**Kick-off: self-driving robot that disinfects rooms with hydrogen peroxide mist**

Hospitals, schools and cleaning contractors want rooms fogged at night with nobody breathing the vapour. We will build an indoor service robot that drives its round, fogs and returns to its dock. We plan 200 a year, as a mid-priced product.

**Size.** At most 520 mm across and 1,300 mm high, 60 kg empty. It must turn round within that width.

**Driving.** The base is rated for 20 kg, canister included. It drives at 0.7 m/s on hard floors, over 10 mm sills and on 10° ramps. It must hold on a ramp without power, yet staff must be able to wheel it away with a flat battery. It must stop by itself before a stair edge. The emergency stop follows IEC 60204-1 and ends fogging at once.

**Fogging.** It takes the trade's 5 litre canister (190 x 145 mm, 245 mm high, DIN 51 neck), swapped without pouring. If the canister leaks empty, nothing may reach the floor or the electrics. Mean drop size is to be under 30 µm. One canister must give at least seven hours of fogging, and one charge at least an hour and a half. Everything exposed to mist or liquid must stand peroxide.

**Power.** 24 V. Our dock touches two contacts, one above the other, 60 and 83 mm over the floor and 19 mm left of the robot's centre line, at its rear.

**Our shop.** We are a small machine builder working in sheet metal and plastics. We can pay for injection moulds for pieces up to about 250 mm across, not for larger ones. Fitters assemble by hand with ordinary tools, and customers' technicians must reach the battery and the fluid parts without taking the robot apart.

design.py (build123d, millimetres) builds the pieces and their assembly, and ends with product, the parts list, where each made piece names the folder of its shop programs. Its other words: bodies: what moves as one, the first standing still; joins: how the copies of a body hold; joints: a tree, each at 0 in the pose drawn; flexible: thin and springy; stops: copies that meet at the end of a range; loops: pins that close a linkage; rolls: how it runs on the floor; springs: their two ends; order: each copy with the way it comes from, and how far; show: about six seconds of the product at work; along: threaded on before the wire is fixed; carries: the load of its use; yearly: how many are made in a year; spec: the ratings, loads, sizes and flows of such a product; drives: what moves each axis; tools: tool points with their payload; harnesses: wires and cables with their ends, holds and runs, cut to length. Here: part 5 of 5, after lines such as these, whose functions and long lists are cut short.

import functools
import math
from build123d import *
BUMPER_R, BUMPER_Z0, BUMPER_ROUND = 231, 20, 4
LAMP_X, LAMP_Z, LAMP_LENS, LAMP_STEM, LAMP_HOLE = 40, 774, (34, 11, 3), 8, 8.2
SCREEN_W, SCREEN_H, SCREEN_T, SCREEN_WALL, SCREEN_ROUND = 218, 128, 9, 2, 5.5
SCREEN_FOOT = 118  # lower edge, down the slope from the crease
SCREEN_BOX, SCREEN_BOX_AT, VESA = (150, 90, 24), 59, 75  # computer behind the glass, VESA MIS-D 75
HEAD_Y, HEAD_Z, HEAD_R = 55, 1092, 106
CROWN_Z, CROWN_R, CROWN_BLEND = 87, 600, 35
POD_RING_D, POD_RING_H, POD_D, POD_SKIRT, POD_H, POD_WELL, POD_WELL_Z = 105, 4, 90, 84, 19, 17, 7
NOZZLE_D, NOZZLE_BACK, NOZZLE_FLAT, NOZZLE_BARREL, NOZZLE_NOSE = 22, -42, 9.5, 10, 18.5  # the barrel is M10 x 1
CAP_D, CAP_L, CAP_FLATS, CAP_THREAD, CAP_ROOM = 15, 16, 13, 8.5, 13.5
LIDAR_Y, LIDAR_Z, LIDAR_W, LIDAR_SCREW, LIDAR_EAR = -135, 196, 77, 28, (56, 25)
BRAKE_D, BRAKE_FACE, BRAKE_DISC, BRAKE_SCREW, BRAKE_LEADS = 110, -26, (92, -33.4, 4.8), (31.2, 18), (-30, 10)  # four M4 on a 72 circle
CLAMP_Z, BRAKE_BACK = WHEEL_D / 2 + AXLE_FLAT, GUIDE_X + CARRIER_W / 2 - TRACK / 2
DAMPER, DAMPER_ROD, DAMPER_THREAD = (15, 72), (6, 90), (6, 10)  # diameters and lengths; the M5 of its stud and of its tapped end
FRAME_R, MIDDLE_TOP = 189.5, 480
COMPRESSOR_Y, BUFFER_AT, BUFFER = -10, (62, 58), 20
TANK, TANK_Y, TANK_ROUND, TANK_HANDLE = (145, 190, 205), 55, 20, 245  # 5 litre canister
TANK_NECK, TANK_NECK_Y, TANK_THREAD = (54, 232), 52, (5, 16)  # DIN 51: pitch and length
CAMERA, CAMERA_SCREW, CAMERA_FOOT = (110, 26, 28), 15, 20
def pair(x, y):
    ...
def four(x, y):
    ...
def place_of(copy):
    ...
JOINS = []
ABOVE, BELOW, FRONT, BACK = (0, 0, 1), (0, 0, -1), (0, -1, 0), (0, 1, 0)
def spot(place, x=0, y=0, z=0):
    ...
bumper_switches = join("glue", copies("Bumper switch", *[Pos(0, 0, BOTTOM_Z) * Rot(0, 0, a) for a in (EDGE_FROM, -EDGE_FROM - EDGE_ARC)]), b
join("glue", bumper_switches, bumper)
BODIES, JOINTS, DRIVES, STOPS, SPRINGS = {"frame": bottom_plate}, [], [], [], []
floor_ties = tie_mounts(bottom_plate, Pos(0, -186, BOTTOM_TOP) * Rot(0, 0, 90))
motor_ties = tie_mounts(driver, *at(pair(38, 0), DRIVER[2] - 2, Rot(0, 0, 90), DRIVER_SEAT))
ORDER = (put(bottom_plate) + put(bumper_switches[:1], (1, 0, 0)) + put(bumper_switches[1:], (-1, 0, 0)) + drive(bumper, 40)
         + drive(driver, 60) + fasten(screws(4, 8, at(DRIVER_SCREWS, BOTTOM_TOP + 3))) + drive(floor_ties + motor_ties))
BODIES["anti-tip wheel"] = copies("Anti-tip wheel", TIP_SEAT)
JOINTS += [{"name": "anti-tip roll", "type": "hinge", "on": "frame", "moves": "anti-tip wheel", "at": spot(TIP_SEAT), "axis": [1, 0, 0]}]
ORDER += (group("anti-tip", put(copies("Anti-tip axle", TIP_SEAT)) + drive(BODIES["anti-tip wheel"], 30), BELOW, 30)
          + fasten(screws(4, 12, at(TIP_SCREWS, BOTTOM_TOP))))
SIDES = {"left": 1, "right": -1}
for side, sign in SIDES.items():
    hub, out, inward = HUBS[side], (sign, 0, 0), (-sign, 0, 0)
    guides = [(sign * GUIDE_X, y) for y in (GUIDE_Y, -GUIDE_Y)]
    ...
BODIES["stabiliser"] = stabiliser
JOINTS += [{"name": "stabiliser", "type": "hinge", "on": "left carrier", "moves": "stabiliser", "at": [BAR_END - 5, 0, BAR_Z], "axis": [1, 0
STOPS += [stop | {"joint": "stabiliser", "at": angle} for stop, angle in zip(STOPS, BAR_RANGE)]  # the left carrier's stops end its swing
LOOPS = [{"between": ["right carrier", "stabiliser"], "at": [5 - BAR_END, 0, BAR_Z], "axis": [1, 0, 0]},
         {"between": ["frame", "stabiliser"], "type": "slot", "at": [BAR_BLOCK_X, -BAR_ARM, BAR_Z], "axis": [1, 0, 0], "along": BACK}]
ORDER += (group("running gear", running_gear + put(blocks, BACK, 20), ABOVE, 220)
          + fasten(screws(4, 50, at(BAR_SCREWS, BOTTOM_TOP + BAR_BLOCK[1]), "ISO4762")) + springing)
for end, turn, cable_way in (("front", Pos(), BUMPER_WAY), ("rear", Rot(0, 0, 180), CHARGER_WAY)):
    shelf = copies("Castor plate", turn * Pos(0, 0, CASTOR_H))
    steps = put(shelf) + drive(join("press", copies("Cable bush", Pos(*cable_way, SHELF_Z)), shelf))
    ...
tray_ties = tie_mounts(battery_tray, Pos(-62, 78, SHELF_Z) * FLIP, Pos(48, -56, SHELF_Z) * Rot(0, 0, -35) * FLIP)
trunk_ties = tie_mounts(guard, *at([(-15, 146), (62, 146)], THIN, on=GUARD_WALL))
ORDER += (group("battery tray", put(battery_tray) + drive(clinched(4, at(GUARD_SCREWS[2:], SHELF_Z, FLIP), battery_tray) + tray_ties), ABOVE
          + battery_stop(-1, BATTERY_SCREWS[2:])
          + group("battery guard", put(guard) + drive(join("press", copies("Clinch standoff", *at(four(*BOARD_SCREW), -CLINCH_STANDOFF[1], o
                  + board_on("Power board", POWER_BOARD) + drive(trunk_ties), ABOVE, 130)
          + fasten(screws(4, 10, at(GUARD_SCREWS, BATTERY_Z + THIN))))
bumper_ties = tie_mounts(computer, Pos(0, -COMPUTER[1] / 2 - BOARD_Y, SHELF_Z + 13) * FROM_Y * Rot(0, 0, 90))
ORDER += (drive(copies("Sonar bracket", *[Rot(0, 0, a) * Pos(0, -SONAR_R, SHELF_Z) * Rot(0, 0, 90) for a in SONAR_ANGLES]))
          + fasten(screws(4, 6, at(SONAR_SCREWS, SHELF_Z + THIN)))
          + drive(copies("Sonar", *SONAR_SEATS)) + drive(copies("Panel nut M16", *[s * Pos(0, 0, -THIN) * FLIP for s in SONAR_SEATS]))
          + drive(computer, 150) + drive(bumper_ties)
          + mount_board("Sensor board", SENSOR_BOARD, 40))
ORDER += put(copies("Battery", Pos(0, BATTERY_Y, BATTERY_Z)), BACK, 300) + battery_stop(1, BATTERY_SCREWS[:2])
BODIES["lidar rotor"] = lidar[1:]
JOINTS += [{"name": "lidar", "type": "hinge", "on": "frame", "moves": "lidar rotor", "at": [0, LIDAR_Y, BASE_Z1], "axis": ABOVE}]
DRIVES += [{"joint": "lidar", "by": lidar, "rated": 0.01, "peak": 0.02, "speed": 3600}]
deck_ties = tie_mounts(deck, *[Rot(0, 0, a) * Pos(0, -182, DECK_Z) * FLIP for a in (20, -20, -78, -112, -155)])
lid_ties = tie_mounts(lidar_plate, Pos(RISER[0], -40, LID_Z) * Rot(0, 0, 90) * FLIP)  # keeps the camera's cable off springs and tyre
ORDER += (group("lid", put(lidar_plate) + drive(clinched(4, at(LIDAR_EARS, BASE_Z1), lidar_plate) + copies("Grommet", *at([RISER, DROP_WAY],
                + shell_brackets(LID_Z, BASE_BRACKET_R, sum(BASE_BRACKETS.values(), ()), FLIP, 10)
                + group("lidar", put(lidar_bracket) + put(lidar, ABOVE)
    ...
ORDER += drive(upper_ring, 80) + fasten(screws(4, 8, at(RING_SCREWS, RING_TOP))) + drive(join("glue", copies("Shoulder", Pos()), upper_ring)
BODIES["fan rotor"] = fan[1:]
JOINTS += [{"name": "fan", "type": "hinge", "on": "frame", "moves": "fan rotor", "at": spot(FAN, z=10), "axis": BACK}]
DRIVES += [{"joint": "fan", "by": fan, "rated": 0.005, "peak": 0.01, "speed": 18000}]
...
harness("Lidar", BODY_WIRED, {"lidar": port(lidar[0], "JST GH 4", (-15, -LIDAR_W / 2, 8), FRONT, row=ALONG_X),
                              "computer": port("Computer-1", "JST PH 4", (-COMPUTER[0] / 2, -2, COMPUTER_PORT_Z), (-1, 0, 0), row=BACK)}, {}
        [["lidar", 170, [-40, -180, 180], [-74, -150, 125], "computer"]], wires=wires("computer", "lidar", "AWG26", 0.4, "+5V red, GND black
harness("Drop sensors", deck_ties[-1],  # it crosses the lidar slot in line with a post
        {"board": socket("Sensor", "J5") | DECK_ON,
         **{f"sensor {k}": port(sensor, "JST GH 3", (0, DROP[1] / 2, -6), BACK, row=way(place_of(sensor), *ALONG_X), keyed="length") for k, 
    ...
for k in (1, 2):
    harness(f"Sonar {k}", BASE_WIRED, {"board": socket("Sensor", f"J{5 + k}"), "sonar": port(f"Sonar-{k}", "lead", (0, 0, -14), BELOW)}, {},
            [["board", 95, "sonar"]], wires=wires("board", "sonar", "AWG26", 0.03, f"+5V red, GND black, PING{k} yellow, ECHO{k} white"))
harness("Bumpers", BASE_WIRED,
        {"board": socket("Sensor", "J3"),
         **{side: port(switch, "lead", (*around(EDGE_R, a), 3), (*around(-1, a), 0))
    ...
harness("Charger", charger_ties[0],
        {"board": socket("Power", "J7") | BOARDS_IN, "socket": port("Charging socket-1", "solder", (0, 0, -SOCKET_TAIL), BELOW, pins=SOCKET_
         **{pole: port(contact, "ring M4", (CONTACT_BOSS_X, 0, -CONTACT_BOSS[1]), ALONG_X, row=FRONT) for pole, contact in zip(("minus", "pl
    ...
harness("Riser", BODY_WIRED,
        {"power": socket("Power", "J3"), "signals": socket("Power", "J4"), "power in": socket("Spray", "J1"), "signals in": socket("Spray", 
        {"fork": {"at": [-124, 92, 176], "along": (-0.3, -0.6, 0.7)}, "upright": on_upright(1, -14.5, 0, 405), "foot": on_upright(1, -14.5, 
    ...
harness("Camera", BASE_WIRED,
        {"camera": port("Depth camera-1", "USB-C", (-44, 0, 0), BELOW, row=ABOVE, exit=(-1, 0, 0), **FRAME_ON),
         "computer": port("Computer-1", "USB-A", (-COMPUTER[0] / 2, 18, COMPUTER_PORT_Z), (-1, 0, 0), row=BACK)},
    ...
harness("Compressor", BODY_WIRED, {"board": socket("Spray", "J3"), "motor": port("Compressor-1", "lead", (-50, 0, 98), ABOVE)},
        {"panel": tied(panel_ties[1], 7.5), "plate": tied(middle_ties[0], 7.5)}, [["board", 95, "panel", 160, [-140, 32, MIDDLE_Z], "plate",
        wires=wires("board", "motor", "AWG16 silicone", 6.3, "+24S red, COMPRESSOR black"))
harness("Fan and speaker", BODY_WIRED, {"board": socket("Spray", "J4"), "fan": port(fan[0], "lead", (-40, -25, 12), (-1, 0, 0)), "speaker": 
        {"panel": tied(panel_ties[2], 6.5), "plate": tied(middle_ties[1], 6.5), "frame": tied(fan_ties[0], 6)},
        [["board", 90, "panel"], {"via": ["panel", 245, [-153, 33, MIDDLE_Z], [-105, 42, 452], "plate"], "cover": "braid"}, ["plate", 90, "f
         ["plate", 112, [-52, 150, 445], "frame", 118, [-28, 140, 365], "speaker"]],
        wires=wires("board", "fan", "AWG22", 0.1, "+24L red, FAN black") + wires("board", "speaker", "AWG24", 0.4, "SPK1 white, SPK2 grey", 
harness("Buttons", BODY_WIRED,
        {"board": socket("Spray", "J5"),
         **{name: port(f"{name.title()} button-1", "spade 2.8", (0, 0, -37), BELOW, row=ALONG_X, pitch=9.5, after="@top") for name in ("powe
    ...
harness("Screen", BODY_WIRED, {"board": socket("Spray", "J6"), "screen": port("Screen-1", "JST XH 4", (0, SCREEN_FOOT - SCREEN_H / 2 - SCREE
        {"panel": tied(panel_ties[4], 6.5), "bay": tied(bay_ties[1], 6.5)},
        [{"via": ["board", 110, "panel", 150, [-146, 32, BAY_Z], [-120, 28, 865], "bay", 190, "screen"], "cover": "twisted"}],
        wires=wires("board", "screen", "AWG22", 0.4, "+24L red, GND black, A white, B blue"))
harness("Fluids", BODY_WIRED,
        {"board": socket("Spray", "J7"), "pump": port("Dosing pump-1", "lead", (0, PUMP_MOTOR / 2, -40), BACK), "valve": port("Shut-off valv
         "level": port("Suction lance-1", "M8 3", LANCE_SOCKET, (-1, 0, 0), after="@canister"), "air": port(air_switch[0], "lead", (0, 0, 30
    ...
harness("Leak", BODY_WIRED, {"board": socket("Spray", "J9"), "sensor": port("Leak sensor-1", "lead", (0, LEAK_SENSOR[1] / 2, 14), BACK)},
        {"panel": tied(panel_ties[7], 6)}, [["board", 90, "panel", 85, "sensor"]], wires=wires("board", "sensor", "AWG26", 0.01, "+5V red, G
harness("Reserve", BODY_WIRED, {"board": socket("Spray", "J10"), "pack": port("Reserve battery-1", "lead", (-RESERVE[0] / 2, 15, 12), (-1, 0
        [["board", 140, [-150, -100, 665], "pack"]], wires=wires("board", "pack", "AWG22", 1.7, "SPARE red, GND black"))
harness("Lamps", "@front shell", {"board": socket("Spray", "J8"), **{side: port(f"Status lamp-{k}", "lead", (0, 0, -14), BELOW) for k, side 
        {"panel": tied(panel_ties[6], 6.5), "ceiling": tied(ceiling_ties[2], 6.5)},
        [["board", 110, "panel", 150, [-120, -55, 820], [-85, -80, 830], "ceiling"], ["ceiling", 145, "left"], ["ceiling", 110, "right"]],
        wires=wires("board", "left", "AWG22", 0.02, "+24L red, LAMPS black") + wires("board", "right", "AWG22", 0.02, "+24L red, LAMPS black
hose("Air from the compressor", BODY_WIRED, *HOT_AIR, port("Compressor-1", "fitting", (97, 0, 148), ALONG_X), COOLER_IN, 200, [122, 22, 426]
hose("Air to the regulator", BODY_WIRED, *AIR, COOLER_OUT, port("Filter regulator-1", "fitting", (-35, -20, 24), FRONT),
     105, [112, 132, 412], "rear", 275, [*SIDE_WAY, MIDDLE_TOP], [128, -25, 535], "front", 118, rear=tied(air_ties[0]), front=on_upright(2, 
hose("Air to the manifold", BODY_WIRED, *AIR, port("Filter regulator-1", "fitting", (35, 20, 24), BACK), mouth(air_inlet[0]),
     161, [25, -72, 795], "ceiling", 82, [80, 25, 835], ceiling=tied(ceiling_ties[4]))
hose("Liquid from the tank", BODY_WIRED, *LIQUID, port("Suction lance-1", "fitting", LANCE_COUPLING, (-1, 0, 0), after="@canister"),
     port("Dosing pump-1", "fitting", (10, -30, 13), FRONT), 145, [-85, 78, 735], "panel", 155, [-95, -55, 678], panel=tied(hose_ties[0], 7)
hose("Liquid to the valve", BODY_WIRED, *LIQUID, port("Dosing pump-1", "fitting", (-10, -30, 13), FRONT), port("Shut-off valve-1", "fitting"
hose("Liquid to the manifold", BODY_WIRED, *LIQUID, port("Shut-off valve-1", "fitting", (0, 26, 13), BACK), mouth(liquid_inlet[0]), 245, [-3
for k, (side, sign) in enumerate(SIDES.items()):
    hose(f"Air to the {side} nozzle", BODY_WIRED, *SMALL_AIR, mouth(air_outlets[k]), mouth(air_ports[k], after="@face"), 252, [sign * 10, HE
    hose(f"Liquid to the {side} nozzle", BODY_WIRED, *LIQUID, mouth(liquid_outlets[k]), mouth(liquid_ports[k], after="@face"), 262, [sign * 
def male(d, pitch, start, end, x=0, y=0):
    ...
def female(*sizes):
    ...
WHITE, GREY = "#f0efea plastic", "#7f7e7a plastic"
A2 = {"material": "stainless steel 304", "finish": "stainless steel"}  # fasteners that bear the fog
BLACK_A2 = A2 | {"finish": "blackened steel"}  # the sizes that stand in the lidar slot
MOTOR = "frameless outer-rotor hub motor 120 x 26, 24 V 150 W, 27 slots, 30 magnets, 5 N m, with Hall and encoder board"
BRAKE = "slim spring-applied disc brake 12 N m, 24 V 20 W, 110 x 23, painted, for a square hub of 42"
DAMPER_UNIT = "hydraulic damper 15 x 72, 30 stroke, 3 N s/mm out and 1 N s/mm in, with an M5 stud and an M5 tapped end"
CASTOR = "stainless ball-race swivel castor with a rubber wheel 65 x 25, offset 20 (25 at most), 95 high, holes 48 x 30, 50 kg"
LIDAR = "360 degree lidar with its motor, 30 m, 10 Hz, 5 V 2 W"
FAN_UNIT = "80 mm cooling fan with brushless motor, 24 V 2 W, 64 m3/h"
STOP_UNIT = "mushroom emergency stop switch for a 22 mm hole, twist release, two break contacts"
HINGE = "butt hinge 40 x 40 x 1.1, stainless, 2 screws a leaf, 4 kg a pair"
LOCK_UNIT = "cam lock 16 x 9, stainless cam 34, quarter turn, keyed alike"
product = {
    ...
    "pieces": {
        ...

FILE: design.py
        "Suspension spring": {"folder": "suspension_spring", "material": "stainless steel 304", "finish": "stainless steel"},
        "Stop ring": {"folder": "stop_ring", "material": "rubber EPDM", "finish": "black rubber"},

        "Droop pad": {"folder": "droop_pad", "material": "rubber EPDM", "finish": "black rubber"},
        "Wheel carrier": {"folder": "wheel_carrier", "material": "aluminium 6061-T6", "finish": "aluminium"},
        "Stabiliser": {"folder": "stabiliser", "material": "stainless steel 304", "finish": "stainless steel"},
        "Stabiliser block": {"folder": "stabiliser_block", "material": "acetal (POM)", "finish": "white plastic"},
        "Axle clamp": {"folder": "axle_clamp", "material": "stainless steel 304", "finish": "stainless steel"},
        "Axle": {"folder": "axle", "material": "stainless steel 304", "finish": "stainless steel"},
        "Hub shell": {"folder": "hub_shell", "material": "aluminium 6061-T6", "finish": "aluminium"},
        "Hub cover": {"folder": "hub_cover", "material": "aluminium 6061-T6", "finish": "aluminium"},
        "Tyre": {"folder": "tyre", "material": "rubber EPDM", "finish": "black rubber"},
        "Battery guard": {"folder": "battery_guard", "material": "mild steel S235", "finish": "black paint"},
        "Battery stop": {"folder": "battery_stop", "material": "mild steel S235", "finish": "black paint"},
        "Foam pad": {"folder": "foam_pad", "material": "foam", "finish": "dark grey foam"},
        "Lidar bracket": {"folder": "lidar_bracket", "material": "mild steel S235", "finish": "black paint"},
        "Angle bracket": {"folder": "angle_bracket", "material": "mild steel S235", "finish": "black paint"},
        "Shell bracket": {"folder": "shell_bracket", "material": "mild steel S235", "finish": "black paint"},
        "Sonar bracket": {"folder": "sonar_bracket", "material": "mild steel S235", "finish": "black paint"},
        "Contact carrier": {"folder": "contact_carrier", "material": "acetal (POM)", "finish": "black plastic"},
        "Charging contact": {"folder": "charging_contact", "material": "brass C360", "finish": "nickel"},
        "Power board": {"folder": "power_board", "material": "FR4", "finish": "green plastic"},
        "Sensor board": {"folder": "sensor_board", "material": "FR4", "finish": "green plastic"},
        "Spray board": {"folder": "spray_board", "material": "FR4", "finish": "green plastic"},
        "Floor plate": {"folder": "floor_plate", "material": "aluminium 5052-H32", "finish": "aluminium"},
        "Upright": {"folder": "upright", "material": "aluminium 6063-T6", "finish": "aluminium"},
        "Middle plate": {"folder": "middle_plate", "material": "aluminium 5052-H32", "finish": "aluminium"},
        "Top plate": {"folder": "top_plate", "material": "aluminium 5052-H32", "finish": "aluminium"},
        "Head plate": {"folder": "head_plate", "material": "aluminium 5052-H32", "finish": "aluminium"},
        "Electric panel": {"folder": "electric_panel", "material": "aluminium 5052-H32", "finish": "aluminium"},
        "Fluid panel": {"folder": "fluid_panel", "material": "aluminium 5052-H32", "finish": "aluminium"},
        "Camera bracket": {"folder": "camera_bracket", "material": "mild steel S235", "finish": "black paint"},
        "Fan bracket": {"folder": "fan_bracket", "material": "mild steel S235", "finish": "black paint"},
        "Screen bracket": {"folder": "screen_bracket", "material": "mild steel S235", "finish": "black paint"},
        "Tank strap": {"folder": "tank_strap", "material": "stainless steel 304", "finish": "stainless steel"},
        "Drip tray": {"folder": "drip_tray", "material": "HDPE", "finish": GREY},
        "Canister sleeve": {"folder": "canister_sleeve", "material": "HDPE", "finish": WHITE},
        "Manifold": {"folder": "manifold", "material": "stainless steel 316", "finish": "stainless steel"},
        "Anti-tip axle": {"folder": "anti_tip_axle", "material": "stainless steel 304", "finish": "stainless steel"},
        "Stator": {"bought": MOTOR, "material": "electrical steel", "finish": "steel", "grams": 820},
        "Winding": {"bought": MOTOR, "material": "copper", "finish": "copper", "grams": 300},
        "Hall board": {"bought": MOTOR, "material": "FR4", "finish": "green plastic", "grams": 10},
        "Magnet ring": {"bought": MOTOR, "material": "steel with NdFeB magnets", "finish": "nickel", "grams": 410},
        "Code ring": {"bought": "magnetic code ring 62 x 46 x 3, for a 1024-line encoder", "material": "ferrite", "finish": "dark grey plastic", "grams": 15},
        "Brake body": {"bought": BRAKE, "material": "steel and copper", "finish": "black paint", "grams": 1170,
            "threads": [female(4, 0.7, BRAKE_BACK, BRAKE_BACK + 10, *p) for p in four(*BRAKE_SCREW)]},
        "Brake disc": {"bought": BRAKE, "material": "friction lining", "finish": "dark grey plastic", "grams": 55},
        "Inboard bearing inner ring": {"bought": "BEARING 6003"},
        "Inboard bearing outer ring": {"bought": "BEARING 6003"},
        "Outboard bearing inner ring": {"bought": "BEARING 6001"},
        "Outboard bearing outer ring": {"bought": "BEARING 6001"},
        "Stator key": {"bought": "parallel key DIN6885 A 5 x 5 x 12, steel C45", "material": "steel C45", "finish": "bright steel", "grams": 2.14},
        "Circlip": {"bought": "retaining ring for a 17 mm shaft, 1 thick (DIN 471)", "material": "spring steel", "finish": "blackened steel", "grams": 0.83, "flexible": True},
        "Guide bush": {"bought": "linear ball bush 12 x 21 x 30, stainless, sealed, 410 N", "material": "stainless steel 420", "finish": "stainless steel", "grams": 40},
        "Damper body": {"bought": DAMPER_UNIT, "material": "steel", "finish": "black paint", "grams": 60,
            "threads": [female(5, 0.8, 0, -DAMPER_THREAD[1])]},
        "Damper rod": {"bought": DAMPER_UNIT, "material": "steel", "finish": "chrome", "grams": 23,
            "threads": [male(5, 0.8, 0, -DAMPER_THREAD[0])]},
        "Guide clip": {"bought": "DIN6799 10", **A2},
        "Stabiliser bush": {"bought": "flanged plain bush 3/8 x 15/32 x 1/2 inch, plastic", "material": "filled pa6 with solid lubricant", "finish": "dark grey plastic", "grams": 1},
        "Spring seat": {"bought": "ISO7089 M12", **A2},
        "Castor top": {"bought": CASTOR, **A2, "grams": 75},
        "Castor fork": {"bought": CASTOR, **A2, "grams": 135},
        "Castor wheel": {"bought": CASTOR, "material": "rubber", "finish": "grey plastic", "grams": 70},
        "Anti-tip wheel": {"bought": "castor wheel 40 x 14 with a rubber tread and a plain 8 mm bore, 30 kg", "material": "rubber", "finish": "grey plastic", "grams": 19},
        "Battery": {"bought": "lithium-ion battery pack 24 V 25 Ah 40 A (60 A peak) in a hard case with a pull strap, with protection board, thermistor and XT60 lead", "material": "cells in an ABS case", "finish": "#2a62b8 plastic", "grams": 5000},
        "Motor driver": {"bought": "two-channel hub servo driver 24 V, 15 A a channel, 30 A peak, CAN, safe stop 1 with torque off, two brake outputs with a 24 V release input", "material": "aluminium", "finish": "dark grey paint", "grams": 450},
        "Computer": {"bought": "passively cooled navigation computer 12 V 15 W, with inertial unit and Wi-Fi aerial", "material": "aluminium", "finish": "dark grey paint", "grams": 380},
        "Lidar base": {"bought": LIDAR, "material": "PC", "finish": "black plastic", "grams": 130,
            "threads": [female(3, 0.5, 0, 6, *p) for p in four(LIDAR_SCREW, LIDAR_SCREW)]},
        "Lidar rotor": {"bought": LIDAR, "material": "PC", "finish": "black plastic", "grams": 60},
        "Drop sensor": {"bought": "infrared time-of-flight drop sensor with a slanted window, 5 V, to 1 m, 3 degree beam, 100 Hz, output high while it sees the floor", "material": "ABS", "finish": "black plastic", "grams": 4},
        "Sonar": {"bought": "ultrasonic range sensor M16, 5 V, 40 kHz", "material": "ABS", "finish": "#a9a8a4 plastic", "grams": 18,
            "threads": [male(16, 1, 0, -14)]},
        "Bumper switch": {"bought": "self-adhesive pressure-sensitive switching edge 6 x 5 x 700, 24 V, with an 8k2 end resistor and leads", "material": "PVC", "finish": "yellow plastic", "grams": 12},
        "Charging socket": {"bought": "GX aviation connector, 16 mm panel socket, 3 pins, 125 V, 7 A", "material": "zinc alloy", "finish": "nickel", "grams": 12,
            "threads": [male(16, 1, 0, 11.5)]},
        "Depth camera": {"bought": "structured-light depth camera, USB, 5 V 2.5 W", "material": "aluminium", "finish": "black plastic", "grams": 110,
            "threads": [female(3, 0.5, 0, 6, *p) for p in pair(CAMERA_SCREW, 0)]},
        "Status lamp": {"bought": "oval LED panel lamp 34 x 11, 24 V 0.5 W, M8 stem, with leads", "material": "PC", "finish": "#9b9a96 plastic", "grams": 5,
            "threads": [male(LAMP_STEM, 0.75, 0, -14)]},
        "Screen": {"bought": "9 inch touch panel computer 24 V 8 W, RS485, VESA 75", "material": "glass and aluminium", "finish": "#45484c plastic", "grams": 650,
            "threads": [female(4, 0.7, -SCREEN_BOX[2], 8 - SCREEN_BOX[2], x, y + SCREEN_FOOT - SCREEN_H / 2 - SCREEN_BOX_AT) for x, y in four(VESA / 2, VESA / 2)]},
        "Compressor": {"bought": "oil-free piston compressor 24 V 150 W, 35 l/min at 3 bar, with intake filter, relief valve, thermal cut-out and a metal compression outlet", "material": "aluminium and steel", "finish": "dark grey paint", "grams": 4200},
        "Rubber buffer": {"bought": "rubber buffer mount 20 x 20 M6, two tapped holes", "material": "rubber on steel plates", "finish": "black rubber", "grams": 17,
            "threads": [female(6, 1, 0, 6), female(6, 1, BUFFER, BUFFER - 6)]},
        "Dosing pump": {"bought": "peristaltic dosing pump 24 V 5 W, 10 ml/min", "material": "PP and steel", "finish": "#3b74c4 plastic", "grams": 190},
        "Shut-off valve": {"bought": "2/2 isolation solenoid valve, PTFE, 24 V 4 W, normally shut, 4 mm push-in, on a foot plate", "material": "PTFE and steel", "finish": "black plastic", "grams": 130},
        "Filter regulator": {"bought": "air filter regulator 0.5 to 8 bar with gauge and automatic drain, 6 mm push-in elbows, on a foot plate", "material": "zinc alloy", "finish": "grey paint", "grams": 310},
        "Pressure switch": {"bought": "miniature pressure switch M5, 24 V, shuts over 1.5 bar, with leads", "material": "stainless steel 304", "finish": "stainless steel", "grams": 22,
            "threads": [male(5, 0.8, 0, -4)]},
        "Aftercooler": {"bought": "finned-tube aftercooler 80 x 80 x 24, 10 bar, 6 mm compression unions", "material": "aluminium", "finish": "aluminium", "grams": 130},
        "Filter mat": {"bought": "mist filter mat 96 x 86 x 15, with a self-adhesive rim", "material": "foam", "finish": "dark grey foam", "grams": 4},
        "Tank": {"bought": "5 litre canister 190 x 145 x 245 with a DIN 51 neck", "material": "HDPE", "finish": "#e4e6df plastic", "grams": 270,
            "threads": [male(TANK_NECK[0], TANK_THREAD[0], TANK_NECK[1], TANK_NECK[1] - TANK_THREAD[1], 0, TANK_NECK_Y)]},
        "Suction lance": {"bought": "suction lance with a vented DIN 51 cap, dry-break coupling, foot filter, and float level switch on an M8 socket", "material": "PVDF", "finish": "grey plastic", "grams": 95,
            "threads": [female(TANK_NECK[0], TANK_THREAD[0], 0, -TANK_THREAD[1])]},
        "Leak sensor": {"bought": "capacitive through-wall liquid sensor 5 V, 8 mm range, open collector that conducts while dry, with leads", "material": "PP", "finish": "black plastic", "grams": 8},
        "Reserve battery": {"bought": "primary lithium battery pack 24 V 2.4 Ah 3 A (8 x CR17450) in an eared case, with PTC thermistor protection and leads", "material": "cells in an ABS case", "finish": "#2a62b8 plastic", "grams": 210},
        "Fan frame": {"bought": FAN_UNIT, "material": "pbt, glass-filled", "finish": "black plastic", "grams": 43.5},
        "Fan rotor": {"bought": FAN_UNIT, "material": "pbt, glass-filled", "finish": "dark grey plastic", "grams": 30},
        "Speaker": {"bought": "2 inch voice loudspeaker, square frame, 8 ohm, 5 W", "material": "zinc steel", "finish": "dark grey paint", "grams": 106},
        "Stop button body": {"bought": STOP_UNIT, "material": "pa6", "finish": "yellow plastic", "grams": 14,
            "threads": [male(22, 1.5, -13, -0.5)]},
        "Stop button head": {"bought": STOP_UNIT, "material": "pa6", "finish": "red plastic", "grams": 14},
        "Stop button nut": {"bought": STOP_UNIT, "material": "pa6", "finish": "grey plastic", "grams": 4,
            "threads": [female(22, 1.5, 0, 6)]},
        "Stop button contacts": {"bought": STOP_UNIT, "material": "pa6", "finish": "grey plastic", "grams": 28},
        "Power button": {"bought": "panel push button 19 mm, latching, flush, 5 A", "material": "stainless steel 304", "finish": "stainless steel", "grams": 25,
            "threads": [male(19, 1, 0, -16)]},
        "Reset button": {"bought": "panel push button 19 mm, momentary, flush, 5 A", "material": "stainless steel 304", "finish": "stainless steel", "grams": 25,
            "threads": [male(19, 1, 0, -16)]},
        "Release button": {"bought": "panel push button 19 mm, momentary, flush, 5 A", "material": "stainless steel 304", "finish": "stainless steel", "grams": 25,
            "threads": [male(19, 1, 0, -16)]},
        "Hinge fixed leaf": {"bought": HINGE, "material": "stainless steel 304", "finish": "stainless steel", "grams": 9.7},
        "Hinge moving leaf": {"bought": HINGE, "material": "stainless steel 304", "finish": "stainless steel", "grams": 7.6},
        "Lock barrel": {"bought": LOCK_UNIT, "material": "zinc die-cast", "finish": "chrome", "grams": 8,
            "threads": [male(16, 1, 0, -9)]},
        "Lock plug": {"bought": LOCK_UNIT, "material": "zinc die-cast", "finish": "chrome", "grams": 8},
        "Lock cam": {"bought": LOCK_UNIT, **A2, "grams": 7},
        "Push-in fitting 4": {"bought": "push-in fitting M5, 4 mm tube, straight, stainless with FKM seal, 10 bar", "material": "stainless steel 316", "finish": "stainless steel", "grams": 7.6,
            "threads": [male(5, 0.8, 0, -4)]},
        "Push-in fitting 6": {"bought": "push-in fitting M5, 6 mm tube, straight, nickel-plated brass, 10 bar", "material": "brass", "finish": "nickel", "grams": 10,
            "threads": [male(5, 0.8, 0, -4)]},
        "Grommet": {"bought": "rubber grommet 40 x 34 x 3", "material": "rubber", "finish": "black rubber", "grams": 5},
        "Deck grommet": {"bought": "rubber grommet 40 x 34 x 6.4", "material": "rubber", "finish": "black rubber", "grams": 6},
        "Cable bush": {"bought": "ribbed push-in cable bushing 16 x 12 x 8, nylon", "material": "PA6", "finish": "black plastic", "grams": 1},
        "O-ring": {"bought": "ORING 3.5x2.5", "material": "rubber FKM"},
        "Needle seal": {"bought": "ORING 2.4x1", "material": "rubber FKM"},
        "Tie mount": {"bought": "self-adhesive cable tie mount 19 x 19", "material": "PA6", "finish": "white plastic", "grams": 0.8},
        "Panel nut M8": {"bought": "panel nut M8 x 0.75", "material": "brass", "finish": "nickel", "grams": 0.7,
            "threads": [female(8, 0.75, 0, 2)]},
        "Panel nut M16": {"bought": "panel nut M16 x 1", "material": "brass", "finish": "nickel", "grams": 2.2,
            "threads": [female(16, 1, 0, 2.5)]},
        "Panel nut M19": {"bought": "panel nut M19 x 1", "material": "brass", "finish": "nickel", "grams": 4.2,
            "threads": [female(19, 1, 0, 3)]},
        "Nut M3": {"bought": "ISO4032 M3", **A2},

        "Spring washer M4": {"bought": "spring washer M4, DIN 127 B", **A2, "grams": 0.2},
        "Threaded insert": {"bought": "INSERT M4x8"},
        "Dowel": {"bought": "ISO2338 6x10"},
        "Neck pin": {"bought": "ISO2338 3x10", **A2},
        "Slot nut": {"bought": "T-slot nut with a sprung ball for profile 20, slot 6, M5, stainless", **A2, "grams": 3,
            "threads": [female(5, 0.8, 1.3, -3.1)]},
        "Clinch nut M3": {"bought": "CLINCH M3", **A2},
        "Clinch nut M4": {"bought": "CLINCH M4", **A2},
        "Clinch nut M5": {"bought": "CLINCH M5", **A2},
        "Clinch nut M6": {"bought": "CLINCH M6", **A2},
        "Clinch standoff": {"bought": "STANDOFF M4x10", **A2},
        "Standoff M4x10": {"bought": "nickel-plated brass standoff M4 x 10, with an 8 mm stud", "material": "brass", "finish": "nickel", "grams": 3.6,
            "threads": [male(4, 0.7, 0, -8), female(4, 0.7, 10, 2)]},
        "Standoff M4x40": {"bought": "nickel-plated brass standoff M4 x 40, with an 8 mm stud", "material": "brass", "finish": "nickel", "grams": 14.4,
            "threads": [male(4, 0.7, 0, -8), female(4, 0.7, 40, 32)]},
        "Cap screw M4x40": {"bought": "ISO4762 M4x40", **A2},
        "Cap screw M4x50": {"bought": "ISO4762 M4x50", **A2},
        "Cap screw M6x16": {"bought": "ISO4762 M6x16", **A2},
        "Cap screw M6x50": {"bought": "ISO4762 M6x50", **A2},
        "Button screw M3x6": {"bought": "ISO7380 M3x6", **A2},
        "Button screw M3x8": {"bought": "ISO7380 M3x8", **A2},
        "Button screw M4x6": {"bought": "ISO7380 M4x6", **A2},
        "Button screw M4x8": {"bought": "ISO7380 M4x8", **A2},
        "Button screw M4x10": {"bought": "ISO7380 M4x10", **BLACK_A2},
        "Button screw M4x12": {"bought": "ISO7380 M4x12", **A2},
        "Button screw M4x14": {"bought": "ISO7380 M4x14", **A2},
        "Button screw M4x16": {"bought": "ISO7380 M4x16", **A2},
        "Button screw M4x25": {"bought": "ISO7380 M4x25", **A2},
        "Button screw M4x30": {"bought": "ISO7380 M4x30", **A2},
        "Button screw M5x6": {"bought": "ISO7380 M5x6", **A2},
        "Button screw M5x8": {"bought": "ISO7380 M5x8", **A2},
        "Button screw M5x10": {"bought": "ISO7380 M5x10", **A2},
        "Button screw M5x12": {"bought": "ISO7380 M5x12", **A2},
        "Button screw M6x8": {"bought": "ISO7380 M6x8", **A2},
        "Button screw M6x12": {"bought": "ISO7380 M6x12", **BLACK_A2},
        "Button screw M6x16": {"bought": "ISO7380 M6x16", **A2},
        "Flanged screw M5x12": {"bought": "flanged button head socket screw M5 x 12, ISO 7380-2", **BLACK_A2, "grams": 2.7,
            "threads": [male(5, 0.8, 0, -12)]},
        "Flanged screw M5x30": {"bought": "flanged button head socket screw M5 x 30, ISO 7380-2", **A2, "grams": 4.9,
            "threads": [male(5, 0.8, 0, -30)]},
        "Flanged screw M6x12": {"bought": "flanged button head socket screw M6 x 12, ISO 7380-2", **A2, "grams": 4.1,
            "threads": [male(6, 1, 0, -12)]},
        "Tapping screw 4.2x13": {"bought": "TAPPING 4.2x13", **A2},
    },
    "bodies": BODIES,
    "joins": JOINS,  # the threads of hubs, brakes, axle clamps, guide posts, stabiliser, pillars, castors, anti-tip axle and compressor have threadlocker
    "joints": JOINTS,
    "loops": LOOPS,
    "stops": STOPS,
    "springs": SPRINGS,
    "drives": DRIVES,
    "rolls": {"along": FRONT,
              "wheels": [["left wheel", "Tyre-1"], ["right wheel", "Tyre-2"]]
              + [[f"{end} {side} castor roll", *BODIES[f"{end} {side} castor wheel"]] for end in ("front", "rear") for side in SIDES]},
    "tools": [{"on": "Middle plate-1", "at": [0, TANK_Y, MIDDLE_TOP], "payload_kg": 20}],  # what the base is rated to carry; a full canister takes 5 kg of it
    "carries": [{"on": ["Middle plate-1"], "newtons": 200}],
    "harnesses": HARNESSES,
    "order": ORDER,
    "show": [{"move": {"lock": 90}, "seconds": 0.4},
             {"move": {"hatch": 100}, "seconds": 0.8},
             {"move": {"hatch": 0}, "seconds": 0.8},
             {"move": {"lock": 0}, "seconds": 0.4},
             {"move": {"roll": 700, "lidar": 3600, "fan": 7200}, "seconds": 2},
             {"light": True, "seconds": 0.4},
             {"move": {"roll": 0, "lidar": 7200, "fan": 14400}, "seconds": 2}],
    "spec": {"grams": 50000,
             "size": [2 * BUMPER_R, 2 * BUMPER_R, HEAD_Z + CROWN_Z], "volts": 24,
             "flows": [{"of": "hydrogen peroxide solution", "bar": 1, "in": spot(place_of(fitting), z=10), "out": spot(pod, z=POD_WELL_Z + CAP_L - 1), "bore": 0.45}
                       for fitting, pod in zip(liquid_ports, PODS)]
             + [{"of": "air", "bar": 2, "in": spot(place_of(fitting), z=10), "out": spot(pod, y=-1.3, z=NOZZLE_NOSE + 1), "bore": 0.6}
                for fitting, pod in zip(air_ports, PODS)]},
}
